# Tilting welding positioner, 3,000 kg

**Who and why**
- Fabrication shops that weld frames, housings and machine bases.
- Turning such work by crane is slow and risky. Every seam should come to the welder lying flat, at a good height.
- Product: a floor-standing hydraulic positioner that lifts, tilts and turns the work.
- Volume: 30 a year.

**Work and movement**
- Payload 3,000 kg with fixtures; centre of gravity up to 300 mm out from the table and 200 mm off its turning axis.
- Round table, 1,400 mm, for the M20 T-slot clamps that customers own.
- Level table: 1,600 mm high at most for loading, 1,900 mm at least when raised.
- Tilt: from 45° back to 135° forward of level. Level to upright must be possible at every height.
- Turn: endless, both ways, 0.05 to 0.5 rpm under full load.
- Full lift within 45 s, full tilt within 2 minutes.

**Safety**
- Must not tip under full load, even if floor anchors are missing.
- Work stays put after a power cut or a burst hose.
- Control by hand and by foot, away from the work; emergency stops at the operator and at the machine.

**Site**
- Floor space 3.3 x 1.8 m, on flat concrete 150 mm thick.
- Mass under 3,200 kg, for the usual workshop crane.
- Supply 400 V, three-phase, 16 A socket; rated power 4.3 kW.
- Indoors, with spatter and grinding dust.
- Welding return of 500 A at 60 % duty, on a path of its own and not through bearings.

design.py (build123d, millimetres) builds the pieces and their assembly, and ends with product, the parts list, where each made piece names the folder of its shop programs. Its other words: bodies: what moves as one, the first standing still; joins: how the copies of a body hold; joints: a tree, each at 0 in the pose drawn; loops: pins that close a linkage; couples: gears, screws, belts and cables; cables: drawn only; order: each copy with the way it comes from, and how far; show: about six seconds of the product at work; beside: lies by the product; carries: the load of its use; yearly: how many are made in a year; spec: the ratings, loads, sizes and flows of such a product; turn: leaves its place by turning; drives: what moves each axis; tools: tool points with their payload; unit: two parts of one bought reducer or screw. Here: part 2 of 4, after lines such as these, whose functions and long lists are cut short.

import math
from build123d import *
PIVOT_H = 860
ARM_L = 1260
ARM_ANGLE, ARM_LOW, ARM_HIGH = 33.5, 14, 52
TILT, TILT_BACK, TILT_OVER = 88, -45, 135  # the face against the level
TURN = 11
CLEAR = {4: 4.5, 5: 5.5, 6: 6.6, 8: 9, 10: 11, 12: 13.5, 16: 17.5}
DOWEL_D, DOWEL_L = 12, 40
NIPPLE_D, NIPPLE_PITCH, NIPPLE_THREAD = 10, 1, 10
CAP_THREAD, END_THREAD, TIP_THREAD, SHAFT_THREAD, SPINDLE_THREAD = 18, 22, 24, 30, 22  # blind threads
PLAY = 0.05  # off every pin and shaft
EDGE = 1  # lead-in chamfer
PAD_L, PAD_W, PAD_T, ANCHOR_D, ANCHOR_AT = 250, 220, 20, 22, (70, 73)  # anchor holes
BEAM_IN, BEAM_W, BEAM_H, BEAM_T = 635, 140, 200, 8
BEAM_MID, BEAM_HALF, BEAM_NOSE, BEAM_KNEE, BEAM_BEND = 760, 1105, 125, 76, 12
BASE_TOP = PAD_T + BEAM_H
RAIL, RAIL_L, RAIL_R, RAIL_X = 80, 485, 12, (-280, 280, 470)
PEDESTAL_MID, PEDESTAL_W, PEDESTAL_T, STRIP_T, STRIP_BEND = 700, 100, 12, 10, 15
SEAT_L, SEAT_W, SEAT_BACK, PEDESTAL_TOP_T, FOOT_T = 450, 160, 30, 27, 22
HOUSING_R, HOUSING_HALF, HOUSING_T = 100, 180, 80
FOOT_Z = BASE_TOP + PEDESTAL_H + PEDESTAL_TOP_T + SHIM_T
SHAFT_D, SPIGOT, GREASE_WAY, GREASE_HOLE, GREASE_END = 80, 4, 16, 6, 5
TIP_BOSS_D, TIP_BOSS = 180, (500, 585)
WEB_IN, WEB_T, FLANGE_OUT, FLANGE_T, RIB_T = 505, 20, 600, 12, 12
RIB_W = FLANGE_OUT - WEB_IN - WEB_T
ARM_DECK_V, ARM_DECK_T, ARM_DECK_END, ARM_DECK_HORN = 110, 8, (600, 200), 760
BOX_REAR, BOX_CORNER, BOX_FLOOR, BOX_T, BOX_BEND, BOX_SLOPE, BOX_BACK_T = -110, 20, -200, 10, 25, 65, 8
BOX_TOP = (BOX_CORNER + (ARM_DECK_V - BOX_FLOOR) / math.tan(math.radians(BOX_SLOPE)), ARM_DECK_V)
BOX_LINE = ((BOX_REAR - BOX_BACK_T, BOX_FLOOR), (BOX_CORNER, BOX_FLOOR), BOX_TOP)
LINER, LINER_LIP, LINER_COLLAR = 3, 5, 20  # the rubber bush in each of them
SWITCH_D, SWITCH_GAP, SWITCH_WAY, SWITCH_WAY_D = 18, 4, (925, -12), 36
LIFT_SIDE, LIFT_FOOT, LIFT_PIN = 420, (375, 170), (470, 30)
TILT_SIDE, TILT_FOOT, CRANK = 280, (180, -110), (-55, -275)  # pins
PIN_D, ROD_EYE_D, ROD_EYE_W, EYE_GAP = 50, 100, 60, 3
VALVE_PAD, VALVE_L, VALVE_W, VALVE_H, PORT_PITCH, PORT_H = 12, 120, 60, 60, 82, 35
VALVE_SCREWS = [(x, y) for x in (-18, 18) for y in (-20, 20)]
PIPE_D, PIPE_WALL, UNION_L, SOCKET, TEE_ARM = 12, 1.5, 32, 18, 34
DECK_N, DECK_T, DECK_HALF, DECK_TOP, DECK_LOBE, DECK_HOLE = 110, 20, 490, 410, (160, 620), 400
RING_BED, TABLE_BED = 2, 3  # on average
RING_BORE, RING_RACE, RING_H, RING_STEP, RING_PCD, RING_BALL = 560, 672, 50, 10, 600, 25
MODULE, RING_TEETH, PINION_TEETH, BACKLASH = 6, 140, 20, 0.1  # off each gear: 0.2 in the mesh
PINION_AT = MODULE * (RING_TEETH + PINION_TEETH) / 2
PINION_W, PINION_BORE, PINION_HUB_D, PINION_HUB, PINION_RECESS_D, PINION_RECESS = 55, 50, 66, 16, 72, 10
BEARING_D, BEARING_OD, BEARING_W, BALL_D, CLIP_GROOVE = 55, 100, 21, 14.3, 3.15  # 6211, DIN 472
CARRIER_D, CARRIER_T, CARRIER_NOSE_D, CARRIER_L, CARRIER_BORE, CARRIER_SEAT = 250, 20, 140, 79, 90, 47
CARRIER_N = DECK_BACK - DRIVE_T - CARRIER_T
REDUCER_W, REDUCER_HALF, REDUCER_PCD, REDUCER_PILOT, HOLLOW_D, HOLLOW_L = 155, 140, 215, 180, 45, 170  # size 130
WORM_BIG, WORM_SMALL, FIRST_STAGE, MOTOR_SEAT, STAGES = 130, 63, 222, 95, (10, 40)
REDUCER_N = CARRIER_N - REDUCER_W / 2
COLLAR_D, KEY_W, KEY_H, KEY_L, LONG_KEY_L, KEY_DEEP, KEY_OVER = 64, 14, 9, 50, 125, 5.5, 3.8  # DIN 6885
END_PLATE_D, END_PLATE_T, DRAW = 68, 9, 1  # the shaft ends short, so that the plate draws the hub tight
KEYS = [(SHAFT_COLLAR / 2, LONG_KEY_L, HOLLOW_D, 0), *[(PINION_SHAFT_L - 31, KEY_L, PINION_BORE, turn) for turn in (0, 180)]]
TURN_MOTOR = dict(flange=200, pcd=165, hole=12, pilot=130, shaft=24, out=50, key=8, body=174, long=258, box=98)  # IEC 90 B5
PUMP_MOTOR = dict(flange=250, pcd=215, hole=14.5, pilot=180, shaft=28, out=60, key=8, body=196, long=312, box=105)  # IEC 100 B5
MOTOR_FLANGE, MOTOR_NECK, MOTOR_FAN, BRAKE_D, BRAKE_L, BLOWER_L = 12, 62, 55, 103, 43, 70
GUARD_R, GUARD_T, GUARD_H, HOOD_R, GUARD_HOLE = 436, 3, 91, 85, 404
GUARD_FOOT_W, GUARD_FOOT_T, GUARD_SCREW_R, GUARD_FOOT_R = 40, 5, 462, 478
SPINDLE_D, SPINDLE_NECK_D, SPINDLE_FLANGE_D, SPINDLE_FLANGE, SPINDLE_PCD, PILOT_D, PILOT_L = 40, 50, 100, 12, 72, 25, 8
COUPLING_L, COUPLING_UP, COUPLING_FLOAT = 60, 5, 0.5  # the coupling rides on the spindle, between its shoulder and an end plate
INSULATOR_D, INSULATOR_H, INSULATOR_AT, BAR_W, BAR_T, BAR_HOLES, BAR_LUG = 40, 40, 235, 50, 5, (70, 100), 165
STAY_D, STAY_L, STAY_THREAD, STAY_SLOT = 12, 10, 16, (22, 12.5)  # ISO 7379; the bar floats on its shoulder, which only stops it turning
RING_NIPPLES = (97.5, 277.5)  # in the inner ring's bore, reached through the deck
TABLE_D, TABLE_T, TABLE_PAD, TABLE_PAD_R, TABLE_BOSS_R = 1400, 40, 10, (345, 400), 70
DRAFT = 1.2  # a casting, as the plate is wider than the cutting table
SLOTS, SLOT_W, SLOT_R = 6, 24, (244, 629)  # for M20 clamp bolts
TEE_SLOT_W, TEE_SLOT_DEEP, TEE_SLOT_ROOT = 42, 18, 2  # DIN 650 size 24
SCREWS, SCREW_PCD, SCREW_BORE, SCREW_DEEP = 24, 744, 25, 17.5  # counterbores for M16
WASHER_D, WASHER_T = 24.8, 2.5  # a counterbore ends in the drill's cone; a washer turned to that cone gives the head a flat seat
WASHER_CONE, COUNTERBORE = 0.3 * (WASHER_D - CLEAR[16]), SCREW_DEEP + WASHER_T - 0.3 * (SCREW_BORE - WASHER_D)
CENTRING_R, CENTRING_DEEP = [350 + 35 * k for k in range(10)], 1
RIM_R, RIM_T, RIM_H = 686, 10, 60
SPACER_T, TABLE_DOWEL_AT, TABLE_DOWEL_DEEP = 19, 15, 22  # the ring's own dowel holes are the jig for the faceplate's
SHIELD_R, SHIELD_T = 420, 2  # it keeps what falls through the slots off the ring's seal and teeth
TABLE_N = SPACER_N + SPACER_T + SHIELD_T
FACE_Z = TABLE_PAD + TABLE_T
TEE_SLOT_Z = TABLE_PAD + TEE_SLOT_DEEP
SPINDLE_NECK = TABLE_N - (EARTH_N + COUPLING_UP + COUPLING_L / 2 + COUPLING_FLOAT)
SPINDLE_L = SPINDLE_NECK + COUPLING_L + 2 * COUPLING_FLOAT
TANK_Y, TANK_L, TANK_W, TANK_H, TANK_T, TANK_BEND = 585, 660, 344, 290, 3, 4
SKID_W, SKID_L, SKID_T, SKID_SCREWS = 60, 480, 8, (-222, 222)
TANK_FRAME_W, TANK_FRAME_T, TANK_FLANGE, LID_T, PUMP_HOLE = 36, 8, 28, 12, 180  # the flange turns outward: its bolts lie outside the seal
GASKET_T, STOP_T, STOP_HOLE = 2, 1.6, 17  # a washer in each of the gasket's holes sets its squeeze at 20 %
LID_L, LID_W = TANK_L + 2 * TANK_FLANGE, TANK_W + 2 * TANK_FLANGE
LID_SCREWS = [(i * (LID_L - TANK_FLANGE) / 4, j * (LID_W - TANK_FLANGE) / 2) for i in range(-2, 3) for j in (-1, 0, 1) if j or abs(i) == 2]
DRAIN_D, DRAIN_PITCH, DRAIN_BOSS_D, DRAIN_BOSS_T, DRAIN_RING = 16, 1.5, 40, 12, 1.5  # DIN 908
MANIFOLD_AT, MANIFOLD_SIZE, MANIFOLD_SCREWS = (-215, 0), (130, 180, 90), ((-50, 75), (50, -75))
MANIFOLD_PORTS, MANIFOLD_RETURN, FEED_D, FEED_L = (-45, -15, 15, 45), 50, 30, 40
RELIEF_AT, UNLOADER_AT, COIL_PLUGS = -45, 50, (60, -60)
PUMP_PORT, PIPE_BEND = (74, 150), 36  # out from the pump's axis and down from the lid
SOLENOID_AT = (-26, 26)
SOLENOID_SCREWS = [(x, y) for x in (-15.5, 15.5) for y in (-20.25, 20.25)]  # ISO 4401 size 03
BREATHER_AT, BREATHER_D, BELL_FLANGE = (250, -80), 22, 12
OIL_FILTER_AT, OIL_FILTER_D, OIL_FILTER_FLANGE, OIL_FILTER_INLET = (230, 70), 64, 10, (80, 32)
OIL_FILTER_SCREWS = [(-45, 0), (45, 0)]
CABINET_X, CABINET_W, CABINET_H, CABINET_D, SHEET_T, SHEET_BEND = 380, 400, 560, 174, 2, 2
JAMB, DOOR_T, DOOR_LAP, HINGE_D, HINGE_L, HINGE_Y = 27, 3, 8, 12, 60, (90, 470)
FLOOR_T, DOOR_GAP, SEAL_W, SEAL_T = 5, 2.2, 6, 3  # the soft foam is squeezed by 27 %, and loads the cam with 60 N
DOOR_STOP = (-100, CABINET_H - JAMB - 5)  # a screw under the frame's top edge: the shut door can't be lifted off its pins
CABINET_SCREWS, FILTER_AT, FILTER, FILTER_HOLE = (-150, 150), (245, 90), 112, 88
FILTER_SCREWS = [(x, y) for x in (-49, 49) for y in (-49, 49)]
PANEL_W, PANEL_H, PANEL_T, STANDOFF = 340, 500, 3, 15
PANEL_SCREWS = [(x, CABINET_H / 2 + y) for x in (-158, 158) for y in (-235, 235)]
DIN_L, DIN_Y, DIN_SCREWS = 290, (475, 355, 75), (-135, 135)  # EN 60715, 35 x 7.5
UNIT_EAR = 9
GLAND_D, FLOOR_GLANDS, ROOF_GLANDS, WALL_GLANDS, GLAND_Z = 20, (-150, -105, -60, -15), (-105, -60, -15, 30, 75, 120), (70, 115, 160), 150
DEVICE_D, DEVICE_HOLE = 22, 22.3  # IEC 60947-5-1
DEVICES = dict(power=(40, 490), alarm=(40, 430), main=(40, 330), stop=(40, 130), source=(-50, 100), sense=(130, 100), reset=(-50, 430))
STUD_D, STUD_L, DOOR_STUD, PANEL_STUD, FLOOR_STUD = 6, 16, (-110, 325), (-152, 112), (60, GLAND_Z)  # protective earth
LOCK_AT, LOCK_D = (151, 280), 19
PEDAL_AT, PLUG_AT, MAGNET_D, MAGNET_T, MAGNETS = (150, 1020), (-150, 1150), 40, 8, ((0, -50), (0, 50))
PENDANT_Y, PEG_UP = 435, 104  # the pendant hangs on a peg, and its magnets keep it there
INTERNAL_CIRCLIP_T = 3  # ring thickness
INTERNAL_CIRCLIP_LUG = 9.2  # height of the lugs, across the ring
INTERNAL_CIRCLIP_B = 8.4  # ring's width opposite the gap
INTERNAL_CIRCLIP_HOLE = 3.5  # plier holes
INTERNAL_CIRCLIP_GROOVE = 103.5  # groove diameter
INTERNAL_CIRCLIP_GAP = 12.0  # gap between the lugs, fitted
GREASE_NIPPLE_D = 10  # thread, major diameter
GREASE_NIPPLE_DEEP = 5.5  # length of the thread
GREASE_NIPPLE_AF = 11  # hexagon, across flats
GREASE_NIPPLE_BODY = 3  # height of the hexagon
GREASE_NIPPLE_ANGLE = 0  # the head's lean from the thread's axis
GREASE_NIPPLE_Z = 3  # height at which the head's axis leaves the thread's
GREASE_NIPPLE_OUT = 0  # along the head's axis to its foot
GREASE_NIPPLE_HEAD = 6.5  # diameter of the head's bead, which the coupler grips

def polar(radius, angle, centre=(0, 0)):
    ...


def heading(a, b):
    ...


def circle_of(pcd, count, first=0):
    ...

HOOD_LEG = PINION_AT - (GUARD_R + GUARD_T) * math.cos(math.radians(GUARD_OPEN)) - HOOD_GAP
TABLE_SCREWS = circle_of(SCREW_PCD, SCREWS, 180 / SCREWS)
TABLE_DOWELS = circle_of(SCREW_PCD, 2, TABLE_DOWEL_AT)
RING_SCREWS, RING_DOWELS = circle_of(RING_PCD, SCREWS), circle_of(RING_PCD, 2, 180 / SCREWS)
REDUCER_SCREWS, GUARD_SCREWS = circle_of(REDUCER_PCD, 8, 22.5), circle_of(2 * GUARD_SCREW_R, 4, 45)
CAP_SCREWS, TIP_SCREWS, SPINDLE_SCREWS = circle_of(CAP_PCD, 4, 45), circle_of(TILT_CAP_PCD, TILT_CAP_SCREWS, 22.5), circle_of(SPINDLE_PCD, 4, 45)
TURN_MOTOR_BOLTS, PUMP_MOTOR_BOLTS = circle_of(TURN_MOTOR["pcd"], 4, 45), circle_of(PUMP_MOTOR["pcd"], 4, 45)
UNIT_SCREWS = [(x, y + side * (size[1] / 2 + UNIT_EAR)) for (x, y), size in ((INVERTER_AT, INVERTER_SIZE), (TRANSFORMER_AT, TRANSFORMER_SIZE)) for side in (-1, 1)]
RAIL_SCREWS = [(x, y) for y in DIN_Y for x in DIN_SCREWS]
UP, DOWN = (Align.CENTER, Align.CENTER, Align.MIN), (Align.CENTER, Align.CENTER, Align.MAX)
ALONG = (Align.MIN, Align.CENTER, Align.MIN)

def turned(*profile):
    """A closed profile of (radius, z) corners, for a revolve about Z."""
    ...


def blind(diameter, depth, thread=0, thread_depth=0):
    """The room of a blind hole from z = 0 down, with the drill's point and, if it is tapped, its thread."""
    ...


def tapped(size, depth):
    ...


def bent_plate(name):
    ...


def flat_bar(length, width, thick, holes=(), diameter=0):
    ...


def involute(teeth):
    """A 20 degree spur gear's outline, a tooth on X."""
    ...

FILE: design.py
def make_guard_foot():
    with BuildPart() as foot:
        with BuildSketch():
            Rectangle(GUARD_FOOT_R, GUARD_FOOT_W, align=(Align.MIN, Align.CENTER))
            Circle(GUARD_R + GUARD_T, mode=Mode.SUBTRACT)
        extrude(amount=GUARD_FOOT_T)
        with Locations((GUARD_SCREW_R, 0)):
            Hole(CLEAR[8] / 2)
    return foot.part


def make_earth_bar():
    with BuildPart() as bar:
        with BuildSketch():
            SlotCenterPoint(((BAR_HOLES[0] + INSULATOR_AT) / 2, 0), (BAR_HOLES[0], 0), BAR_W)
            with Locations((INSULATOR_AT, 0)):
                SlotOverall(*STAY_SLOT, mode=Mode.SUBTRACT)
        extrude(amount=BAR_T)
        with Locations(*[(x, 0) for x in (*BAR_HOLES, BAR_LUG)]):
            Hole(CLEAR[10] / 2)
    return bar.part


# ---- Table
def faceplate_casting(stock=0):
    """z = 0 is the ground back of its boss; the pads stay as cast. The mould parts at the shoulders of the T-slots; the face lies down."""
    lean, top, (inner, outer) = math.tan(math.radians(DRAFT)), FACE_Z + stock, TABLE_PAD_R
    back = [(0, -stock), (TABLE_BOSS_R - stock, -stock), (TABLE_BOSS_R + TABLE_PAD, TABLE_PAD), (inner - TABLE_PAD, TABLE_PAD), (inner, TABLE_BED), (outer, TABLE_BED), (outer + TABLE_PAD, TABLE_PAD)]
    edge = [(TABLE_D / 2 - abs(z - TEE_SLOT_Z) * lean, z) for z in (TABLE_PAD, TEE_SLOT_Z, top)]
    with BuildPart() as plate:
        revolve(turned(*back, *edge, (0, top)), Axis.Z)
        for width, depth in ((SLOT_W, TABLE_T), (TEE_SLOT_W, -TABLE_T)):
            with BuildSketch(Plane.XY.offset(TEE_SLOT_Z)), PolarLocations(sum(SLOT_R) / 2, SLOTS, 90):
                SlotCenterToCenter(SLOT_R[1] - SLOT_R[0], width)
            extrude(amount=depth, taper=-DRAFT, mode=Mode.SUBTRACT)
        shoulders = plate.faces().filter_by(Plane.XY).filter_by_position(Axis.Z, TEE_SLOT_Z - 1, TEE_SLOT_Z + 1)
        fillet([edge for shoulder in shoulders for edge in shoulder.outer_wire().edges()], TEE_SLOT_ROOT)
    return plate.part


def make_faceplate():
    with BuildPart() as plate:
        add(faceplate_casting())
        for r in CENTRING_R:
            revolve(turned((r - CENTRING_DEEP, FACE_Z), (r, FACE_Z - CENTRING_DEEP), (r, FACE_Z)), Axis.Z, mode=Mode.SUBTRACT)
        with Locations(*[(*p, FACE_Z) for p in TABLE_SCREWS]):
            add(blind(SCREW_BORE, COUNTERBORE), mode=Mode.SUBTRACT)
            Hole(CLEAR[16] / 2)
        with Locations(Rot(180, 0, 0)):
            add(blind(PILOT_D, PILOT_L + 4), mode=Mode.SUBTRACT)
        with Locations(*[Location((*p, 0), (180, 0, 0)) for p in SPINDLE_SCREWS]):
            add(tapped(10, SPINDLE_THREAD), mode=Mode.SUBTRACT)
        with Locations(*[Location((*p, 0), (180, 0, 0)) for p in TABLE_DOWELS]):
            add(blind(DOWEL_D, TABLE_DOWEL_DEEP), mode=Mode.SUBTRACT)
    return plate.part


def make_table_bed():
    """Under one pad, from slot to slot."""
    inner, outer = TABLE_PAD_R
    with BuildPart() as bed:
        with BuildSketch() as pads:
            Circle(outer)
            Circle(inner, mode=Mode.SUBTRACT)
            with PolarLocations(outer, SLOTS, 90):
                Rectangle(outer, TEE_SLOT_W + 2 * EDGE, mode=Mode.SUBTRACT)
            with Locations(*TABLE_SCREWS):
                Circle(CLEAR[16] / 2, mode=Mode.SUBTRACT)
            with Locations(TABLE_DOWELS[0]):
                Circle(CLEAR[12] / 2, mode=Mode.SUBTRACT)
        extrude(pads.faces().sort_by(Axis.X)[-1], amount=TABLE_BED, dir=(0, 0, 1))
    return bed.part


def make_seat_washer():
    """z = 0 is the flat face under the screw's head."""
    inner, outer = CLEAR[16] / 2, WASHER_D / 2
    with BuildPart() as washer:
        revolve(turned((inner, 0), (outer, 0), (outer, -WASHER_T), (inner, -WASHER_T - WASHER_CONE)), Axis.Z)
    return washer.part


def make_table_rim():
    with BuildPart() as rim:
        Cylinder(RIM_R + RIM_T, RIM_H)
        Hole(RIM_R)
    return rim.part


def make_spacer_ring():
    with BuildPart() as ring:
        Cylinder(TABLE_PAD_R[1], SPACER_T, align=UP)
        Hole(TABLE_PAD_R[0])
        with Locations(*TABLE_SCREWS):
            Hole(CLEAR[16] / 2)
        with Locations(*TABLE_DOWELS):
            Hole(CLEAR[12] / 2)
    return ring.part


def make_spatter_shield():
    with BuildPart() as disc:
        Cylinder(SHIELD_R, SHIELD_T, align=UP)
        Hole(SPINDLE_FLANGE_D / 2 + 2)
        with Locations(*TABLE_SCREWS):
            Hole(CLEAR[16] / 2)
        with Locations(*TABLE_DOWELS):
            Hole(CLEAR[12] / 2)
    return disc.part


def make_earth_spindle():
    with BuildPart() as spindle:
        Cylinder((PILOT_D - PLAY) / 2, PILOT_L, align=DOWN)
        Cylinder(SPINDLE_FLANGE_D / 2, SPINDLE_FLANGE, align=UP)
        Cylinder(SPINDLE_NECK_D / 2, SPINDLE_NECK, align=UP)
        Cylinder((SPINDLE_D - PLAY) / 2, SPINDLE_L, align=UP)
        ends = spindle.edges().filter_by(GeomType.CIRCLE).sort_by(Axis.Z)
        chamfer([ends[0], ends[-1]], EDGE)
        with Locations(*SPINDLE_SCREWS):
            Hole(CLEAR[10] / 2)
        with Locations((0, 0, SPINDLE_L)):
            add(tapped(12, SHAFT_THREAD), mode=Mode.SUBTRACT)
    return spindle.part


# ---- Tank and cabinet
def make_tank_shell():
    with BuildPart() as shell:
        add(bent_plate("tank_shell"))
        with BuildSketch(Plane.YZ.offset(TANK_H)), Locations((TANK_W / 2 - TANK_T, 0)):
            Circle(DRAIN_D / 2 + 4)
        extrude(amount=-TANK_T, mode=Mode.SUBTRACT)
    return shell.part


def make_drain_boss():
    with BuildPart() as disc:
        Cylinder(DRAIN_BOSS_D / 2, DRAIN_BOSS_T, align=UP)
        Hole(DRAIN_D / 2)
    return disc.part


def make_tank_end():
    with BuildPart() as plate:
        with BuildSketch() as outline:
            Rectangle(TANK_W, TANK_H, align=(Align.CENTER, Align.MIN))
            fillet(outline.vertices().group_by(Axis.Y)[0], TANK_BEND + TANK_T)
        extrude(amount=TANK_T)
    return plate.part


def make_tank_skid():
    return flat_bar(SKID_L, SKID_W, SKID_T, [(SKID_L / 2 + y, 0) for y in SKID_SCREWS], CLEAR[8])


def tank_frame(thick, hole):
    with BuildPart() as frame:
        with BuildSketch():
            RectangleRounded(LID_L, LID_W, 10)
            RectangleRounded(LID_L - 2 * TANK_FRAME_W, LID_W - 2 * TANK_FRAME_W, 10, mode=Mode.SUBTRACT)
        extrude(amount=thick)
        with Locations(*LID_SCREWS):
            Hole(hole / 2)
    return frame.part


def make_tank_frame():
    return tank_frame(TANK_FRAME_T, 8)


def make_tank_gasket():
    return tank_frame(GASKET_T, STOP_HOLE)


def make_tank_lid():
    with BuildPart() as lid:
        Box(LID_L, LID_W, LID_T, align=UP)
        fillet(lid.edges().filter_by(Axis.Z), 10)
        Hole(PUMP_HOLE / 2 + 1)
        with Locations(*LID_SCREWS):
            Hole(CLEAR[10] / 2)
        with Locations(*PUMP_MOTOR_BOLTS):
            Hole(12 / 2)
        with Locations(BREATHER_AT):
            Hole(BREATHER_D / 2)
        with Locations(MANIFOLD_AT):
            with Locations(*MANIFOLD_SCREWS):
                Hole(8 / 2)
            Hole(FEED_D / 2)
        with Locations(OIL_FILTER_AT):
            Hole(OIL_FILTER_D / 2 + 1)
            with Locations(*OIL_FILTER_SCREWS):
                Hole(8 / 2)
    return lid.part


def make_cabinet_shell():
    """X runs from the door to the back, Y across the width, Z up from the middle."""
    depth, width = CABINET_D - SHEET_T, CABINET_W - 2 * SHEET_T
    with BuildPart() as shell:
        add(bent_plate("cabinet_shell"))
        with BuildSketch(Plane.XZ.offset(SHEET_T)), Locations((CABINET_D - FILTER_AT[1], FILTER_AT[0] - CABINET_H / 2)):
            Circle(FILTER_HOLE / 2)
            with Locations(*FILTER_SCREWS):
                Circle(CLEAR[4] / 2)
        extrude(amount=-CABINET_W, mode=Mode.SUBTRACT)
        with BuildSketch(Plane.XZ.offset(SHEET_T)), Locations((CABINET_D - FILTER_AT[1], -CABINET_H / 2)):
            with Locations(*[(0, y) for y in WALL_GLANDS]):
                Circle(GLAND_D / 2 + 0.2)
            with Locations((0, PENDANT_Y + PEG_UP)):
                Circle(CLEAR[6] / 2)
        extrude(amount=-SHEET_T, mode=Mode.SUBTRACT)
        with BuildSketch(Plane.YZ.offset(depth)), Locations(*[(width / 2 + x, y - CABINET_H / 2) for x, y in PANEL_SCREWS]):
            Circle(CLEAR[6] / 2)
        extrude(amount=SHEET_T, mode=Mode.SUBTRACT)
    return shell.part


def cabinet_end(thick, glands):
    with BuildPart() as plate:
        with BuildSketch() as outline:
            Rectangle(CABINET_W, CABINET_D, align=(Align.CENTER, Align.MIN))
            fillet(outline.vertices().group_by(Axis.Y)[0], SHEET_BEND + SHEET_T)
        extrude(amount=thick)
        with Locations(*glands):
            Hole(GLAND_D / 2 + 0.2)
    return plate.part


def make_cabinet_floor():
    with BuildPart() as floor:
        add(cabinet_end(FLOOR_T, [(x, GLAND_Z) for x in FLOOR_GLANDS]))
        with Locations(*[(x, RAIL_X[2] - CABINET_X) for x in CABINET_SCREWS]):
            Hole(CLEAR[8] / 2)
        with Locations(FLOOR_STUD):
            Hole(STUD_D / 2)
    return floor.part


def make_cabinet_roof():
    return cabinet_end(SHEET_T, [(x, FILTER_AT[1]) for x in ROOF_GLANDS])


def make_door_frame():
    with BuildPart() as frame:
        with BuildSketch():
            Rectangle(CABINET_W, CABINET_H)
            RectangleRounded(CABINET_W - 2 * JAMB, CABINET_H - 2 * JAMB, 5, mode=Mode.SUBTRACT)
        extrude(amount=SHEET_T)
    return frame.part


def make_door():
    with BuildPart() as door:
        with BuildSketch(), Locations((0, CABINET_H / 2)):
            RectangleRounded(CABINET_W - 2 * (JAMB - DOOR_LAP), CABINET_H - 2 * (JAMB - DOOR_LAP), 5)
        extrude(amount=DOOR_T)
        with Locations(*DEVICES.values()):
            Hole(DEVICE_HOLE / 2)
        with Locations(DOOR_STUD):
            Hole(STUD_D / 2)
        with Locations(DOOR_STOP):
            Hole(6 / 2)
        with Locations(LOCK_AT):
            Hole(LOCK_D / 2 + 0.15)
    return door.part


def make_mounting_panel():
    with BuildPart() as panel:
        with BuildSketch(), Locations((0, CABINET_H / 2)):
            RectangleRounded(PANEL_W, PANEL_H, 5)
        extrude(amount=PANEL_T)
        with Locations(*PANEL_SCREWS):
            Hole(CLEAR[6] / 2)
        with Locations(*UNIT_SCREWS, *RAIL_SCREWS):
            Hole(4 / 2)
        with Locations(PANEL_STUD):
            Hole(STUD_D / 2)
    return panel.part


def pipe_length(side):
    return side - VALVE_W / 2 - UNION_L - TEE_ARM + 2 * SOCKET


def cross_pipe(side):
    with BuildPart() as pipe:
        Cylinder(PIPE_D / 2, pipe_length(side), align=UP)
        Hole(PIPE_D / 2 - PIPE_WALL)
    return pipe.part


def make_lift_pipe():
    return cross_pipe(LIFT_SIDE)


def make_tilt_pipe():
    return cross_pipe(TILT_SIDE)


# From the pump's port, along -X and up to the manifold
PRESSURE_LEGS = (-MANIFOLD_AT[0] - PUMP_PORT[0] + SOCKET - PIPE_BEND, PUMP_PORT[1] - FEED_L + SOCKET - PIPE_BEND)


def make_pressure_pipe():
    along, up = (leg + PIPE_BEND for leg in PRESSURE_LEGS)
    with BuildPart() as pipe:
        with BuildLine(Plane.XZ):
            FilletPolyline((0, 0), (-along, 0), (-along, up), radius=PIPE_BEND)
        with BuildSketch(Plane.YZ):
            Circle(PIPE_D / 2)
            Circle(PIPE_D / 2 - PIPE_WALL, mode=Mode.SUBTRACT)
        sweep()
    return pipe.part


# ---- Bought parts
def hexagon(across_flats):
    with BuildSketch() as sketch:
        RegularPolygon(across_flats / 2, 6, major_radius=False)
    return sketch.sketch


def hex_bar(across_flats, length):
    with BuildPart() as bar:
        extrude(hexagon(across_flats), length)
    return bar.part


def make_screw(standard, size, length):
    """ISO 4762, 4017 or 10642. z = 0 is the face that bears on the work, or the top of a countersunk head."""
    with BuildPart() as screw:
        Cylinder(size / 2, length, align=DOWN)
        chamfer(screw.edges().sort_by(Axis.Z)[0], 0.6 if size > 4 else 0.48)
        if standard == "ISO4017":
            flats, high = {8: (13, 5.3), 10: (16, 6.4), 12: (18, 7.5), 16: (24, 10)}[size]
            add(hex_bar(flats, high))
        elif standard == "ISO4762":
            across, key = {4: (7, 3), 5: (8.5, 4), 6: (10, 5), 8: (13, 6), 10: (16, 8), 12: (18, 10), 16: (24, 14)}[size]
            Cylinder(across / 2, size, align=UP)
            chamfer(screw.edges().sort_by(Axis.Z)[-1], size / 12)
            extrude(Pos(0, 0, size) * hexagon(key), -0.55 * size, mode=Mode.SUBTRACT)
        else:
            Cone(size / 2, 1.12 * size, 0.62 * size, align=DOWN)
            extrude(hexagon({8: 5, 10: 6, 12: 8}[size]), -0.44 * size, mode=Mode.SUBTRACT)
    return screw.part


def make_ring(bore, outside, thick):
    with BuildPart() as ring:
        Cylinder(outside / 2, thick, align=UP)
        Hole(bore / 2)
    return ring.part


def make_nut(thread, across_flats, thick):
    with BuildPart() as nut:
        add(hex_bar(across_flats, thick))
        Hole(thread / 2)
    return nut.part


def make_dowel(length):
    with BuildPart() as dowel:
        Cylinder(DOWEL_D / 2, length, align=UP)
        chamfer(dowel.edges().filter_by(GeomType.CIRCLE), 1.2)
    return dowel.part


def make_key(length):
    with BuildPart() as key:
        with BuildSketch():
            SlotOverall(length, KEY_W)
        extrude(amount=KEY_H)
    return key.part

def make_grease_nipple_nipple():
    lean = math.radians(GREASE_NIPPLE_ANGLE)
    along = (math.sin(lean), 0, math.cos(lean))
    with BuildPart() as nipple:
        Cylinder(GREASE_NIPPLE_D / 2, GREASE_NIPPLE_DEEP, align=(Align.CENTER, Align.CENTER, Align.MAX))
        chamfer(nipple.edges().group_by(Axis.Z)[0], 0.6)
        with BuildSketch():
            RegularPolygon(GREASE_NIPPLE_AF / 2, 6, major_radius=False, rotation=30)  # a flat faces +x
        extrude(amount=GREASE_NIPPLE_BODY)
        with BuildSketch(Plane(origin=(0, 0, GREASE_NIPPLE_Z), x_dir=(along[2], 0, -along[0]), z_dir=(0, -1, 0))):  # half the head
            f = GREASE_NIPPLE_OUT
            Polygon((0, 0), (3, 0), (3, f), (2.45, f + 1.4), (2.45, f + 2.8), (GREASE_NIPPLE_HEAD / 2, f + 3.8), (GREASE_NIPPLE_HEAD / 2, f + 4.9), (1.6, f + 7.5), (0, f + 7.5), align=None)
        revolve(axis=Axis((0, 0, GREASE_NIPPLE_Z), along))
        with Locations(Plane(origin=(0, 0, GREASE_NIPPLE_Z), x_dir=(along[2], 0, -along[0]), z_dir=along).offset(GREASE_NIPPLE_OUT + 7.5)):
            Cylinder(1, 1, mode=Mode.SUBTRACT)
            with Locations((0, 0, -0.9)):
                Sphere(0.9)  # the ball that closes it
        with Locations((0, 0, -GREASE_NIPPLE_DEEP)):
            Cylinder(1.25, GREASE_NIPPLE_DEEP + GREASE_NIPPLE_Z, align=(Align.CENTER, Align.CENTER, Align.MIN), mode=Mode.SUBTRACT)
    return nipple.part


def make_barrel(size):
    """The rear pin lies on Z, the rod points along X; the valve's pad and the rod side's feed pipe face +Y."""
    outer, floor, roof = size["tube"] / 2, size["start"] + size["base"], size["end"] - size["gland"]
    with BuildPart() as barrel:
        with Locations(Location((size["start"], 0, 0), (0, 90, 0))):
            Cylinder(outer, size["end"] - size["start"], align=UP)
        chamfer(barrel.edges().filter_by(GeomType.CIRCLE), 3)
        Cylinder(ROD_EYE_D / 2, size["eye"])
        Box(size["start"], 0.7 * ROD_EYE_D, min(size["eye"], 90), align=(Align.MIN, Align.CENTER, Align.CENTER))
        Hole(PIN_D / 2)
        with Locations((size["valve"], outer + VALVE_PAD, 0)):
            Box(VALVE_L, 2 * VALVE_PAD, VALVE_W, align=(Align.CENTER, Align.MAX, Align.CENTER))
        with Locations(Location((size["valve"], outer + 5, 0), (0, 90, 0))):
            Cylinder(PIPE_D / 2, roof - size["valve"], align=UP)
        with Locations((roof, outer + VALVE_PAD, 0)):
            Box(26, 1.5 * VALVE_PAD, 26, align=(Align.CENTER, Align.MAX, Align.CENTER))
        with Locations(Location((floor, 0, 0), (0, 90, 0))):
            Cylinder(size["bore"] / 2, roof - floor, align=UP, mode=Mode.SUBTRACT)
            Cylinder(size["rod"] / 2 + PLAY, size["end"], align=UP, mode=Mode.SUBTRACT)
        with Locations(*[Location((size["valve"] + x, outer + VALVE_PAD, z), (-90, 0, 0)) for x, z in VALVE_SCREWS]):
            Cylinder(8 / 2, 14, align=DOWN, mode=Mode.SUBTRACT)
    return barrel.part


def make_rod(size):
    """Its eye is the origin; the piston lies toward -X."""
    tail = size["closed"] - size["start"] - size["base"]
    piston = size["end"] - size["gland"] - size["start"] - size["base"] - size["stroke"]
    with BuildPart() as rod:
        with Locations(Location((-tail, 0, 0), (0, 90, 0))):
            Cylinder(size["bore"] / 2 - PLAY, piston, align=UP)
            Cylinder(size["rod"] / 2, tail - ROD_EYE_D / 2, align=UP)
        Cylinder(ROD_EYE_D / 2, ROD_EYE_W)
        Box(ROD_EYE_D / 2 + 12, 0.66 * ROD_EYE_D, ROD_EYE_W, align=(Align.MAX, Align.CENTER, Align.CENTER))
        Hole(PIN_D / 2)
    return rod.part


def make_holding_valve():
    """A block with two counterbalance cartridges, two 12 L unions toward +Y and two plugs."""
    with BuildPart() as valve:
        Box(VALVE_L, VALVE_W, VALVE_H, align=UP)
        for side in (-1, 1):
            with Locations(Location((side * VALVE_L / 2, 0, PORT_H), (0, side * 90, 0))):
                add(hex_bar(24, 14))
                Cylinder(6, 28, align=UP)
            with Locations(Location((side * PORT_PITCH / 2, -VALVE_W / 2, PORT_H), (90, 0, 0))):
                add(hex_bar(19, 7))
            with Locations(Location((side * PORT_PITCH / 2, VALVE_W / 2 + UNION_L, PORT_H), (90, 0, 0))):
                add(hex_bar(22, 15))
                Cylinder(9, UNION_L, align=UP)
                Cylinder(PIPE_D / 2, SOCKET, align=UP, mode=Mode.SUBTRACT)
                Cylinder(PIPE_D / 2 - PIPE_WALL, UNION_L + VALVE_W / 2, align=UP, mode=Mode.SUBTRACT)
        with Locations(*VALVE_SCREWS):
            Hole(CLEAR[8] / 2)
    return valve.part


def make_tee():
    """The run lies on Y; the hose's ferrule is on the branch, along Z."""
    with BuildPart() as tee:
        Cylinder(9, 2 * TEE_ARM, rotation=(90, 0, 0))
        Cylinder(8, 2 * TEE_ARM, align=UP)
        with Locations((0, 0, TEE_ARM - 15)):
            add(hex_bar(22, 15))
        with Locations((0, 0, TEE_ARM + 4)):
            Cylinder(10, TEE_ARM - 4, align=UP)
        for side in (-1, 1):
            with Locations(Location((0, side * TEE_ARM, 0), (side * 90, 0, 0))):
                add(hex_bar(22, 15))
                Cylinder(PIPE_D / 2, SOCKET, align=UP, mode=Mode.SUBTRACT)
        Cylinder(PIPE_D / 2 - PIPE_WALL, 2 * TEE_ARM, rotation=(90, 0, 0), mode=Mode.SUBTRACT)
        Cylinder(4, 2 * TEE_ARM, align=UP, mode=Mode.SUBTRACT)
    return tee.part


RING_PORTS = [Rot(0, 0, turn) * Location((RING_BORE / 2 - 0.1, 0, RING_H / 2), (0, -90, 0)) for turn in RING_NIPPLES]


def make_slewing_inner():
    with BuildPart() as ring:
        add(make_ring(RING_BORE, RING_RACE - 2, RING_H))
        with Locations((0, 0, (RING_H + RING_STEP) / 2)):
            Torus(RING_RACE / 2, RING_BALL / 2)  # the row of balls
        with Locations(*RING_SCREWS):
            Hole(CLEAR[16] / 2)
        with Locations(*RING_DOWELS):
            Hole(DOWEL_D / 2)
        with Locations(*RING_PORTS):
            Cylinder(NIPPLE_D / 2, 2 * NIPPLE_THREAD, mode=Mode.SUBTRACT)
    return ring.part


def make_slewing_outer():
    with BuildPart() as ring:
        extrude(involute(RING_TEETH), RING_H, dir=(0, 0, 1))
        Hole(RING_RACE / 2 + 1)
        with Locations((0, 0, (RING_H - RING_STEP) / 2)):
            Torus(RING_RACE / 2, RING_BALL / 2 + PLAY, mode=Mode.SUBTRACT)
        with Locations(*TABLE_SCREWS):
            Hole(16 / 2)
        with Locations(*TABLE_DOWELS):
            Hole(DOWEL_D / 2)
    return ring.part


def make_bearing_inner():
    with BuildPart() as ring:
        add(make_ring(BEARING_D, 69, BEARING_W))
        with Locations((0, 0, BEARING_W / 2)):
            Torus((BEARING_D + BEARING_OD) / 4, BALL_D / 2)
    return ring.part


def make_bearing_outer():
    with BuildPart() as ring:
        add(make_ring(69.1, BEARING_OD, BEARING_W))
        with Locations((0, 0, BEARING_W / 2)):
            Torus((BEARING_D + BEARING_OD) / 4, BALL_D / 2 + PLAY, mode=Mode.SUBTRACT)
    return ring.part


def make_internal_circlip_ring():
    outer = INTERNAL_CIRCLIP_GROOVE / 2  # it presses on the groove's floor
    reach, across = outer - INTERNAL_CIRCLIP_LUG + INTERNAL_CIRCLIP_HOLE, INTERNAL_CIRCLIP_GAP / 2 + INTERNAL_CIRCLIP_HOLE  # a plier hole from the middle of the ring, and of the gap
    turn = math.asin(across / reach)
    with BuildPart() as ring:
        with BuildSketch() as flat:
            Circle(outer + INTERNAL_CIRCLIP_B)
            with Locations((0, -0.2 * INTERNAL_CIRCLIP_B)):
                Circle(outer - 0.8 * INTERNAL_CIRCLIP_B, mode=Mode.SUBTRACT)  # off centre: the ring thins towards its lugs
            with Locations(Location((0, 0, 0), (0, 0, math.degrees(turn)))):
                with Locations((-INTERNAL_CIRCLIP_GAP / 4, -outer)):
                    Rectangle(2 * INTERNAL_CIRCLIP_HOLE + INTERNAL_CIRCLIP_GAP / 2, 2 * INTERNAL_CIRCLIP_LUG)
            mirror(about=Plane.YZ)
            Circle(outer, mode=Mode.INTERSECT)
            Rectangle(INTERNAL_CIRCLIP_GAP, 2 * outer, align=(Align.CENTER, Align.MAX), mode=Mode.SUBTRACT)
            fillet(flat.vertices(), 0.2 * INTERNAL_CIRCLIP_B)
            with Locations(*[(side * across, -reach * math.cos(turn)) for side in (-1, 1)]):
                Circle(INTERNAL_CIRCLIP_HOLE / 2, mode=Mode.SUBTRACT)  # for the pliers
        extrude(amount=INTERNAL_CIRCLIP_T)
    return ring.part


INPUT_AT = (WORM_SMALL - WORM_BIG, -FIRST_STAGE)


def make_reducer_case():
    """The output's axis is Z; the big worm lies along Y, the small one along Z."""
    with BuildPart() as case:
        with BuildSketch():
            RectangleRounded(2 * REDUCER_HALF, 2 * REDUCER_HALF, 55)
        extrude(amount=REDUCER_W / 2 - 14, both=True)
        Cylinder(CARRIER_D / 2, REDUCER_W)
        Cylinder(REDUCER_PILOT / 2 - PLAY, REDUCER_W + 2 * SPIGOT)
        with Locations(Location((-WORM_BIG, REDUCER_HALF + 6, 0), (90, 0, 0))):
            Cylinder(55, REDUCER_HALF + FIRST_STAGE, align=UP)
        with BuildSketch(Plane.XZ.offset(FIRST_STAGE)), Locations((15 - WORM_BIG, 0)):
            RectangleRounded(174, 144, 25)
        extrude(amount=52, both=True)
        with Locations((*INPUT_AT, -MOTOR_SEAT)):
            Cylinder(TURN_MOTOR["flange"] / 2, 14, align=UP)
            Cylinder(36, MOTOR_SEAT, align=UP)
            Cylinder(TURN_MOTOR["pilot"] / 2, SPIGOT, align=UP, mode=Mode.SUBTRACT)
            Cylinder(17 + PLAY, 50 + PLAY, align=UP, mode=Mode.SUBTRACT)
            Cylinder(14 + PLAY, MOTOR_SEAT + 58 + PLAY, align=UP, mode=Mode.SUBTRACT)
            with Locations((0, 0, 36 - PLAY)):
                Cylinder(26 + PLAY, 14 + 2 * PLAY, align=UP, mode=Mode.SUBTRACT)
            with Locations(*TURN_MOTOR_BOLTS):
                Cylinder(10 / 2, 14, align=UP, mode=Mode.SUBTRACT)
        Hole(32.5 + PLAY)
        Cylinder(107, 40 + 2 * PLAY, mode=Mode.SUBTRACT)
        with Locations(Location((-WORM_BIG, REDUCER_HALF, 0), (90, 0, 0))):
            Cylinder(24 + PLAY, REDUCER_HALF + FIRST_STAGE + 45, align=UP, mode=Mode.SUBTRACT)
        with Locations(Location((-WORM_BIG, -FIRST_STAGE, 0), (90, 0, 0))):
            Cylinder(50, 26 + 2 * PLAY, mode=Mode.SUBTRACT)
        with Locations(*[(*p, REDUCER_W / 2) for p in REDUCER_SCREWS]):
            Cylinder(12 / 2, 24, align=DOWN, mode=Mode.SUBTRACT)
    return case.part


def make_reducer_wheel():
    with BuildPart() as wheel:
        Cylinder(32.5, HOLLOW_L)
        Cylinder(WORM_BIG - 25, 40)
        Hole(HOLLOW_D / 2)
        Box(HOLLOW_D / 2 + KEY_OVER, KEY_W, HOLLOW_L, align=(Align.MIN, Align.CENTER, Align.CENTER), mode=Mode.SUBTRACT)
    return wheel.part


def make_reducer_layshaft():
    """The first stage's wheel, on the second stage's worm."""
    with BuildPart() as shaft:
        Cylinder(WORM_SMALL - 15, 26)
        with Locations((0, 0, -44)):
            Cylinder(24, FIRST_STAGE + REDUCER_HALF + 43, align=UP)
    return shaft.part


def make_reducer_worm():
    with BuildPart() as worm:
        with Locations((0, 0, SPIGOT + 1)):
            Cylinder(17, 50 - SPIGOT - 1, align=UP)
            Cylinder(14, MOTOR_SEAT + 58 - SPIGOT - 1, align=UP)
        with Locations((0, 0, 36)):
            Cylinder(26, 14, align=UP)  # its bearing
        Cylinder(TURN_MOTOR["shaft"] / 2, TURN_MOTOR["out"] + 2, align=UP, mode=Mode.SUBTRACT)
        Box(TURN_MOTOR["shaft"] / 2 + 2.8, TURN_MOTOR["key"], TURN_MOTOR["out"] + 2, align=ALONG, mode=Mode.SUBTRACT)
    return worm.part


def make_stator(size):
    """The flange's face is z = 0; the terminal box faces +Y, its gland +X."""
    outer, back = size["body"] / 2, size["long"] - MOTOR_FAN
    with BuildPart() as motor:
        Cylinder(size["flange"] / 2, MOTOR_FLANGE, align=DOWN)
        Cylinder(size["pilot"] / 2 - PLAY, SPIGOT - 0.5, align=UP)
        Cylinder(outer - 16, back, align=DOWN)
        with Locations((0, 0, -MOTOR_NECK)), PolarLocations(0, 12):
            Box(2 * outer - 2, 3, back - MOTOR_NECK, align=DOWN, rotation=(0, 0, 7.5))
            Box(2 * outer - 2, 3, back - MOTOR_NECK, align=DOWN, rotation=(0, 0, 22.5))
        with Locations((0, outer + 8, -MOTOR_NECK - size["box"] / 2)):
            Box(size["box"], 76, size["box"])
            with Locations(Location((size["box"] / 2, 15, 0), (0, 90, 0))):
                Cylinder(12, 22, align=UP)
        Hole(size["shaft"] / 2 + 3 + PLAY)
        with Locations((0, 0, -40)):
            Cylinder(outer / 2 + 0.5, back - 60, align=DOWN, mode=Mode.SUBTRACT)
        with Locations(*[(*p, 0) for p in circle_of(size["pcd"], 4, 45)]):
            Cylinder(size["hole"] / 2, MOTOR_FLANGE, align=DOWN, mode=Mode.SUBTRACT)
    return motor.part


def make_rotor(size, brake=0):
    back = size["long"] - MOTOR_FAN
    with BuildPart() as rotor:
        Cylinder(size["shaft"] / 2, size["out"], align=UP)
        with Locations((0, 0, 6)):
            Box(size["shaft"] / 2 + 2.5, size["key"], size["out"] - 10, align=ALONG)
        Cylinder(size["shaft"] / 2 + 3, back + brake + 35, align=DOWN)
        with Locations((0, 0, -40 - PLAY)):
            Cylinder(size["body"] / 4, back - 60 - 2 * PLAY, align=DOWN)
        if not brake:  # the brake motor has a blower of its own
            with Locations((0, 0, -back - 12)), PolarLocations(0, 3):
                Box(size["body"] - 30, 3, 22, align=DOWN)
    return rotor.part


def make_cowl(size, longer=0):
    outer, length = size["body"] / 2, MOTOR_FAN + longer
    with BuildPart() as cowl:
        Cylinder(outer, length, align=DOWN)
        fillet(cowl.edges().sort_by(Axis.Z)[0], 10)
        Cylinder(outer - 2, length - 8, align=DOWN, mode=Mode.SUBTRACT)
        with GridLocations(16, 1, 6, 1):
            Box(8, outer, 3 * length, mode=Mode.SUBTRACT)
    return cowl.part


def make_limit_switch():
    with BuildPart() as switch:
        Cylinder(SWITCH_D / 2, 60, align=UP)
        Cylinder(4, 66, align=UP)
    return switch.part


def oval(length, width, grow):
    with BuildSketch() as sketch:
        if length > width:
            SlotOverall(length + 2 * grow, width + 2 * grow)
        else:
            Circle(width / 2 + grow)
    return sketch.sketch


def make_liner(length, width, wall, collar=0):
    """A rubber bush for a round or oval hole; its lip lies on z = 0."""
    with BuildPart() as liner:
        extrude(oval(length, width, LINER_LIP), LINER)
        extrude(Pos(0, 0, -wall) * oval(length, width, -PLAY), wall + LINER + collar)
        extrude(oval(length, width, -LINER), 2 * LINER_COLLAR, both=True, mode=Mode.SUBTRACT)
    return liner.part


def make_drain_plug():
    with BuildPart() as plug:
        Cylinder(DRAIN_D / 2, 12, align=DOWN)
        Cylinder(10.5, 3, align=UP)
        extrude(Pos(0, 0, 3) * hexagon(8), -7.5, mode=Mode.SUBTRACT)
    return plug.part


def make_door_seal():
    with BuildPart() as seal:
        with BuildSketch():
            RectangleRounded(CABINET_W - 2 * (JAMB - SEAL_W), CABINET_H - 2 * (JAMB - SEAL_W), 5 + SEAL_W)
            RectangleRounded(CABINET_W - 2 * JAMB, CABINET_H - 2 * JAMB, 5, mode=Mode.SUBTRACT)
        extrude(amount=SEAL_T)
    return seal.part


def make_earth_coupling():
    with BuildPart() as coupling:
        with Locations((0, 0, COUPLING_UP)):
            Cylinder(SPINDLE_D, COUPLING_L)
        Box(BAR_HOLES[1] + 18, BAR_W, 16, align=ALONG)
        Hole(SPINDLE_D / 2)
        with Locations(*[(x, 0) for x in BAR_HOLES]):
            Hole(10 / 2)
    return coupling.part


def make_insulator():
    with BuildPart() as insulator:
        add(hex_bar(INSULATOR_D - 4, INSULATOR_H))
        Cylinder(10 / 2, 15, align=DOWN)
        with Locations((0, 0, INSULATOR_H)):
            Cylinder(10 / 2, 22, align=DOWN, mode=Mode.SUBTRACT)
    return insulator.part


def make_stay_screw():
    """z = 0 is the shoulder that it is drawn down on."""
    with BuildPart() as screw:
        Cylinder(10 / 2, STAY_THREAD, align=DOWN)
        Cylinder(STAY_D / 2, STAY_L, align=UP)
        with Locations((0, 0, STAY_L)):
            Cylinder(9, 9, align=UP)
        extrude(Pos(0, 0, STAY_L + 9) * hexagon(6), -5, mode=Mode.SUBTRACT)
    return screw.part


def make_cable_lug():
    with BuildPart() as terminal:
        with BuildSketch():
            SlotCenterPoint((12, 0), (0, 0), 24)
        extrude(amount=4)
        with Locations(Location((22, 0, 9), (0, 90, 0))):
            Cylinder(9, 30, align=UP)
        Hole(10.5 / 2)
    return terminal.part


def make_earth_stud():
    with BuildPart() as stud:
        Cylinder(STUD_D / 2, STUD_L, align=UP)
        chamfer(stud.edges().sort_by(Axis.Z)[-1], 0.6)
    return stud.part


def make_earth_tag():
    with BuildPart() as tag:
        with BuildSketch():
            SlotCenterPoint((5, 0), (0, 0), 11)
        extrude(amount=1)
        with Locations(Location((10, 0, 3), (0, 90, 0))):
            Cylinder(3, 12, align=UP)
        Hole(6.4 / 2)
    return tag.part


def make_pump():
    """The bell housing, the gear pump under it, and the suction strainer."""
    with BuildPart() as pump:
        Cylinder(PUMP_MOTOR["flange"] / 2, BELL_FLANGE, align=UP)
        Cone(60, PUMP_HOLE / 2, 100, align=DOWN)
        with Locations((0, 0, -100)):
            Box(88, 100, 95, align=DOWN)
            Cylinder(14, 130, align=DOWN)
        with Locations((0, 0, -230)):
            Cylinder(32, 55, align=DOWN)
        with Locations(Location((-PUMP_PORT[0], 0, -PUMP_PORT[1]), (0, 90, 0))):
            add(hex_bar(22, 15))
            Cylinder(9, 30, align=UP)
            Cylinder(PIPE_D / 2, SOCKET, align=UP, mode=Mode.SUBTRACT)
            Cylinder(PIPE_D / 2 - PIPE_WALL, 45, align=UP, mode=Mode.SUBTRACT)
        with Locations((0, 0, BELL_FLANGE)):
            Cylinder(PUMP_MOTOR["pilot"] / 2, SPIGOT, align=DOWN, mode=Mode.SUBTRACT)
            Cylinder(50, 100, align=DOWN, mode=Mode.SUBTRACT)
        Cylinder(9 + PLAY, 180, align=DOWN, mode=Mode.SUBTRACT)
        with Locations((0, 0, -150)):
            Cylinder(18 + PLAY, 12 + 2 * PLAY, mode=Mode.SUBTRACT)
        with Locations(*PUMP_MOTOR_BOLTS):
            Hole(CLEAR[12] / 2)
    return pump.part


def make_pump_shaft():
    """The coupling, keyed to the motor, and the pump's driving gear."""
    with BuildPart() as shaft:
        Cylinder(28, 85, align=DOWN)
        Cylinder(9, 178, align=DOWN)
        with Locations((0, 0, -150)):
            Cylinder(18, 12)
        with Locations((0, 0, BELL_FLANGE)):
            Cylinder(PUMP_MOTOR["shaft"] / 2, PUMP_MOTOR["out"] + 2, align=DOWN, mode=Mode.SUBTRACT)
            Box(PUMP_MOTOR["shaft"] / 2 + 3, PUMP_MOTOR["key"], PUMP_MOTOR["out"] + 2, align=(Align.MIN, Align.CENTER, Align.MAX), mode=Mode.SUBTRACT)
    return shaft.part


def make_manifold():
    width, length, high = MANIFOLD_SIZE
    with BuildPart() as block:
        Box(width, length, high, align=UP)
        with Locations(*[Location((x, -length / 2, high / 2), (90, 0, 0)) for x in MANIFOLD_PORTS], Location((MANIFOLD_RETURN, length / 2, high / 2), (-90, 0, 0))):
            add(hex_bar(22, 15))
            Cylinder(10, 45, align=UP)
        with Locations(*[Location((x, -length / 2, high - 15), (90, 0, 0)) for x in MANIFOLD_PORTS]):
            add(hex_bar(13, 8))  # each line's throttle
            Cylinder(3, 18, align=UP)
        with Locations((0, 0, -FEED_L)):
            add(hex_bar(22, 15))
            Cylinder(9, FEED_L, align=UP)
            Cylinder(PIPE_D / 2, SOCKET, align=UP, mode=Mode.SUBTRACT)
            Cylinder(PIPE_D / 2 - PIPE_WALL, FEED_L + high / 2, align=UP, mode=Mode.SUBTRACT)
        with Locations(Location((-width / 2, RELIEF_AT, high / 2), (0, -90, 0))):
            add(hex_bar(27, 20))  # the relief valve
            Cylinder(7, 40, align=UP)
        with Locations(Location((-width / 2, UNLOADER_AT, high / 2), (0, -90, 0))):
            add(hex_bar(24, 10))  # the unloading valve, its coil and its plug
            Cylinder(7, 64, align=UP)
            with Locations((0, 0, 12)):
                Cylinder(18, 42, align=UP)
            with Locations((31, 0, 33)):
                Box(32, 28, 28)
        with Locations(Location((0, length / 2, high / 2), (-90, 0, 0))):
            Cylinder(13.2 / 2, 14, align=DOWN, mode=Mode.SUBTRACT)  # G 1/4
        with Locations(*[(*p, high) for p in MANIFOLD_SCREWS]):
            CounterBoreHole(CLEAR[8] / 2, 7.5, 9)
        with Locations(*[(at + x, y, high) for at in SOLENOID_AT for x, y in SOLENOID_SCREWS]):
            Cylinder(5 / 2, 14, align=DOWN, mode=Mode.SUBTRACT)
    return block.part


def make_solenoid_valve():
    with BuildPart() as valve:
        Box(46, 70, 48, align=UP)
        with Locations((0, 0, 25)):
            Cylinder(22, 200, rotation=(90, 0, 0))
        with Locations(*[(0, y, 44) for y in COIL_PLUGS]):
            Box(28, 28, 32, align=UP)
        with Locations(*[(*p, 48) for p in SOLENOID_SCREWS]):
            CounterBoreHole(CLEAR[5] / 2, 4.75, 8)
    return valve.part


def make_gauge():
    with BuildPart() as gauge:
        Cylinder(13.2 / 2, 12, align=DOWN)
        add(hex_bar(14, 16))
        with Locations((0, 0, 16)):
            Cylinder(34, 30, align=UP)
        with Locations((0, 0, 46)):
            Cylinder(30, 2, align=DOWN, mode=Mode.SUBTRACT)
    return gauge.part


def make_breather():
    with BuildPart() as breather:
        Cylinder(BREATHER_D / 2, 12, align=DOWN)
        Cylinder(3, 200, align=DOWN)  # the dipstick
        add(hex_bar(27, 10))
        with Locations((0, 0, 10)):
            Cylinder(24, 35, align=UP)
        fillet(breather.edges().sort_by(Axis.Z)[-1], 6)
    return breather.part


def make_return_filter():
    """Its bowl hangs in the tank, and its pipe ends under the oil; the element comes out through the cap."""
    out, up = OIL_FILTER_INLET
    with BuildPart() as body:
        with BuildSketch():
            SlotCenterPoint((0, 0), OIL_FILTER_SCREWS[1], 26)
            Circle(OIL_FILTER_D / 2 + 8)
        extrude(amount=OIL_FILTER_FLANGE)
        Cylinder(OIL_FILTER_D / 2 + 2, 62, align=UP)
        with Locations((0, 0, 62)):
            add(hex_bar(24, 12))
        Cylinder(OIL_FILTER_D / 2, 130, align=DOWN)
        Cylinder(12.5, 260, align=DOWN)
        with Locations(Location((0, out, up), (90, 0, 0))):
            Cylinder(10, out, align=UP)
            with Locations((0, 0, 30)):
                add(hex_bar(27, 20))
        with Locations(*OIL_FILTER_SCREWS):
            Hole(CLEAR[8] / 2)
    return body.part


def make_din_rail():
    with BuildPart() as rail:
        with BuildSketch(Plane.YZ):
            Polygon((-13.5, 0), (13.5, 0), (13.5, 6.5), (17.5, 6.5), (17.5, 7.5), (12.5, 7.5), (12.5, 1), (-12.5, 1), (-12.5, 7.5), (-17.5, 7.5), (-17.5, 6.5), (-13.5, 6.5), align=None)
        extrude(amount=DIN_L / 2, both=True)
        with Locations(*[(x, 0) for x in DIN_SCREWS]):
            Hole(CLEAR[4] / 2)
    return rail.part


def make_din_device(width, high, deep):
    """z = 0 is the mounting panel; its back clips round the rail."""
    with BuildPart() as device:
        with Locations((0, 0, 3)):
            Box(width, high, 0.7 * deep, align=UP)
            Box(width, min(45, high - 10), deep - 3, align=UP)
        Box(width, 27.4, 7.5, align=UP, mode=Mode.SUBTRACT)
        with Locations((0, 0, 6.5)):
            Box(width, 35, 1, align=UP, mode=Mode.SUBTRACT)
    return device.part


def make_panel_unit(size):
    width, high, deep = size
    with BuildPart() as unit:
        Box(width, high, deep, align=UP)
        fillet(unit.edges().filter_by(Axis.Z), 5)
        with Locations((0, high / 5, deep)):
            Box(0.7 * width, high / 3, 3, align=UP)
        Box(0.6 * width, high + 4 * UNIT_EAR, 3, align=UP)
        with Locations((0, high / 2 + UNIT_EAR), (0, -high / 2 - UNIT_EAR)):
            Hole(CLEAR[4] / 2)
    return unit.part


def make_operator(kind):
    """A 22 mm lamp, selector, push button, stop button or main switch's handle, on the door's face."""
    with BuildPart() as head:
        Cylinder(DEVICE_D / 2, 14, align=DOWN)
        Cylinder(15, 6, align=UP)
        if kind == "lamp":
            Cylinder(12, 14, align=UP)
            fillet(head.edges().sort_by(Axis.Z)[-1], 5)
        elif kind == "button":
            Cylinder(11, 11, align=UP)
        elif kind == "stop":
            revolve(turned((0, 6), (11, 6), (11, 22), (20, 24), (20, 32), (14, 38), (0, 39)), Axis.Z)
        elif kind == "main":
            Box(64, 64, 6, align=UP)
            Cylinder(24, 14, align=UP)
            Box(12, 56, 32, align=UP)
        else:
            Box(8, 28, 24, align=UP)
    return head.part


def make_contact_block(width, high, deep):
    with BuildPart() as block:
        Box(width, high, deep, align=DOWN)
        Cylinder(DEVICE_D / 2, 14, align=DOWN, mode=Mode.SUBTRACT)
    return block.part


def make_gland():
    with BuildPart() as gland:
        Cylinder(GLAND_D / 2, 10, align=DOWN)
        add(hex_bar(24, 5))
        Cylinder(11, 26, align=UP)
        fillet(gland.edges().sort_by(Axis.Z)[-1], 3)
        Hole(6)
    return gland.part


def make_grille():
    with BuildPart() as grille:
        Box(FILTER, FILTER, 8, align=UP)
        fillet(grille.edges().filter_by(Axis.Z), 4)
        with GridLocations(1, 11, 1, 8):
            Box(FILTER_HOLE - 4, 6, 8, align=UP, mode=Mode.SUBTRACT)
        with Locations(*FILTER_SCREWS):
            Hole(CLEAR[4] / 2)
    return grille.part


def make_filter_frame(deep, fan):
    with BuildPart() as frame:
        Box(FILTER, FILTER, deep, align=DOWN)
        Hole(FILTER_HOLE / 2)
        with PolarLocations(0, 3):
            Box(FILTER_HOLE + 4, 14 if fan else 3, 3, align=DOWN)
        if fan:
            Cylinder(17, deep, align=DOWN)
        with Locations(*FILTER_SCREWS):
            Hole(4 / 2)
    return frame.part


def make_hinge_pin():
    """The frame's half of a bullet hinge: Z up, its tab toward -Y."""
    with BuildPart() as half:
        Cylinder(HINGE_D / 2, HINGE_L / 2, align=DOWN)
        Box(6, HINGE_D / 2 + 0.5, HINGE_L / 2, align=(Align.CENTER, Align.MAX, Align.MAX))
        Cylinder(3.5 - PLAY, 18, align=UP)
    return half.part


def make_hinge_cup():
    with BuildPart() as half:
        Cylinder(HINGE_D / 2, HINGE_L / 2, align=UP)
        Box(JAMB - DOOR_LAP - HINGE_D / 2, HINGE_D / 2, HINGE_L / 2, align=(Align.MAX, Align.MAX, Align.MIN))
        Cylinder(3.5, 20, align=UP, mode=Mode.SUBTRACT)
    return half.part


def make_lock_barrel():
    with BuildPart() as barrel:
        Cylinder(11.5, 4, align=UP)
        Cylinder(LOCK_D / 2, 14, align=DOWN)
        Hole(6)
        with Locations((0, 0, 2)):
            Cylinder(7.5, 2, align=UP, mode=Mode.SUBTRACT)
    return barrel.part


def make_lock_plug():
    with BuildPart() as plug:
        with Locations((0, 0, 2)):
            Cylinder(7.5 - PLAY, 2, align=UP)
            Cylinder(6 - PLAY, 16.1, align=DOWN)
            Box(8, 8, 17.9, align=DOWN)
            Box(2, 8, 6, mode=Mode.SUBTRACT)
        with Locations((0, 0, -16)):
            Cylinder(4 / 2, 10, align=UP, mode=Mode.SUBTRACT)
    return plug.part


def make_lock_cam():
    """Cranked so that its tip bears behind the door's frame; its ramps draw the door onto the seal."""
    tip = 16.1 - DOOR_T - DOOR_GAP - SHEET_T
    with BuildPart() as cam:
        with BuildSketch(Plane.XZ):
            Polygon((-8, 0), (16, 0), (16, tip - 2), (28, tip - 2), (28, tip), (14, tip), (14, 2), (-8, 2), align=None)
        extrude(amount=7, both=True)
        with BuildSketch(Plane.YZ):
            Polygon((-7, 0), (7, 0), (7, tip - 1.6), (2.5, tip), (-2.5, tip), (-7, tip - 1.6), align=None)
        extrude(amount=28, both=True, mode=Mode.INTERSECT)
        Box(8, 8, 2, align=UP, mode=Mode.SUBTRACT)
    return cam.part


def make_pendant():
    with BuildPart() as pendant:
        Box(110, 175, 55, align=UP)
        fillet(pendant.edges().filter_by(Axis.Z), 6)
        with Locations((-22, 47, 55)):
            Cylinder(18, 24, align=UP)  # emergency stop
        with Locations((26, 45, 55), (-22, 0, 55), (26, 0, 55), (-32, -46, 55), (0, -46, 55), (32, -46, 55)):
            Cylinder(11, 12, align=UP)  # lift, tilt, speed, left, stop, right
        with Locations((2, 68, 55)):
            Cylinder(7, 8, align=UP)
        with Locations(Location((0, -87.5, 28), (90, 0, 0))):
            Cylinder(10, 24, align=UP)
        with Locations((0, PEG_UP - 3)):  # the eye
            Box(30, 30, 4, align=UP)
            Box(16, 16, 4, align=UP, mode=Mode.SUBTRACT)
        with Locations(*MAGNETS):
            Cylinder(MAGNET_D / 2 + PLAY, MAGNET_T, align=UP, mode=Mode.SUBTRACT)
    return pendant.part


def make_magnet():
    with BuildPart() as magnet:
        Cylinder(MAGNET_D / 2, MAGNET_T, align=UP)
        chamfer(magnet.edges().filter_by(GeomType.CIRCLE), 0.15)
    return magnet.part


def make_pedal():
    with BuildPart() as pedal:
        Box(150, 120, 12, align=UP)
        with BuildSketch(Plane.YZ):
            Polygon((-55, 12), (58, 12), (58, 20), (-55, 32), align=None)
        extrude(amount=70, both=True)
        with Locations((0, 0, 12)):
            Box(8, 120, 30, align=UP, mode=Mode.SUBTRACT)
    return pedal.part


def make_mains_plug():
    with BuildPart() as plug:
        revolve(turned((0, 0), (12, 0), (18, 25), (33, 60), (33, 95), (28, 95), (28, 132), (25, 132), (25, 100), (0, 100)), Axis.Z)
        with Locations((0, 0, 100)), PolarLocations(15, 5):
            Cylinder(2.5, 28, align=UP)
    return plug.part


# ---- Frames
def frame_at(origin, x_dir, z_dir):
    return Location(Plane(origin=origin, x_dir=x_dir, z_dir=z_dir))


def point(frame, *at):
    return list((frame * Pos(*at)).position)


def way(frame, *along):
    return list(((frame * Pos(*along)).position - frame.position).normalized())


def across(frame, start, end):
    """For a plate across the link: X from start to end, its thickness to the right of that line."""
    x, y = polar(1, heading(start, end))
    return frame * frame_at((*start, 0), (x, y, 0), (y, -x, 0))


def bending(frame, line):
    return frame * Pos(*line[0]) * Rot(0, 0, heading(*line[:2]))


def pair(frame, middle, thick=0):
    """Left and right of a plate whose middle lies so far from the machine's."""
    return [frame * Pos(0, 0, side * middle - thick / 2) for side in (1, -1)]


def sideways(frame, middle):
    return [frame * Pos(0, side * middle) for side in (1, -1)]


def outward(frame, at):
    return [frame * Rot(0, turn, 0) * Pos(0, 0, at) for turn in (0, 180)]


def twins(frame, middle, gap, thick):
    """Two plates a side: left inner, left outer, right inner, right outer."""
    return [frame * Pos(0, 0, side * (middle + out * (gap + thick) / 2) - thick / 2) for side in (1, -1) for out in (-1, 1)]


def pattern(frames, places, z=0, turn=0):
    return [frame * Pos(*at, z) * Rot(turn, 0, 0) for frame in frames for at in places]


HERE = [(0, 0)]
BASE = frame_at((0, 0, 0), (0, -1, 0), (-1, 0, 0))
ARM = BASE * Pos(0, PIVOT_H) * Rot(0, 0, ARM_ANGLE)
HEAD = ARM * Pos(ARM_L, 0) * Rot(0, 0, 90 - TILT - ARM_ANGLE)
FACE = HEAD * Rot(0, 90, 0)  # X to the right, Y up the face, Z out of it
TABLE = FACE * Pos(0, 0, TABLE_N) * Rot(0, 0, TURN)
RATIO = RING_TEETH / PINION_TEETH
DRIVE = FACE * Pos(0, PINION_AT)
PINION = DRIVE * Rot(0, 0, 270 + 180 / PINION_TEETH - RATIO * ((TURN - 90) % (360 / RING_TEETH)))
PINION_SHAFT = PINION * Pos(0, 0, REDUCER_N - HOLLOW_L / 2 + DRAW)
PINION_N = CARRIER_N + CARRIER_SEAT + BEARING_W + PINION_HUB
REDUCER = DRIVE * Pos(0, 0, REDUCER_N)
LAYSHAFT = REDUCER * Location((-WORM_BIG, -FIRST_STAGE, 0), (-90, 0, 0))
MOTOR = REDUCER * Pos(*INPUT_AT, -MOTOR_SEAT) * Rot(0, 0, -90)
BEAM = BASE * Pos(BEAM_MID, PAD_T + BEAM_T)
BEAM_SIDE = BEAM_IN + BEAM_W / 2
STAND = BASE * Pos(0, BASE_TOP)
SEATS = [Location((side * PEDESTAL_MID, SEAT_BACK, FOOT_Z), (0, 0, 90)) for side in (-1, 1)]
PIVOT = BASE * Pos(0, PIVOT_H)
PIVOT_CAPS, TILT_CAPS = outward(PIVOT, PEDESTAL_MID + HOUSING_T / 2), outward(ARM * Pos(ARM_L, 0), TIP_BOSS[1])
FLANGE_MID = (WEB_IN + FLANGE_OUT) / 2
RIB_MID = FLANGE_OUT - RIB_W / 2

BACK = across(ARM, (BOX_REAR, ARM_DECK_V), (BOX_REAR, BOX_FLOOR))
WALL = across(ARM, BOX_LINE[1], BOX_TOP)
ARM_DECK = ARM * Pos(0, ARM_DECK_V) * Rot(-90, 0, 0)
HOOD = FACE * Pos(HOOD_R, PINION_AT - HOOD_LEG, DECK_N + GUARD_H / 2) * Rot(0, 0, 90)
KEYWAYS = [PINION_SHAFT * Rot(0, 0, turn) * Location((diameter / 2 - KEY_DEEP, 0, at), (0, 90, 0)) for at, _, diameter, turn in KEYS]
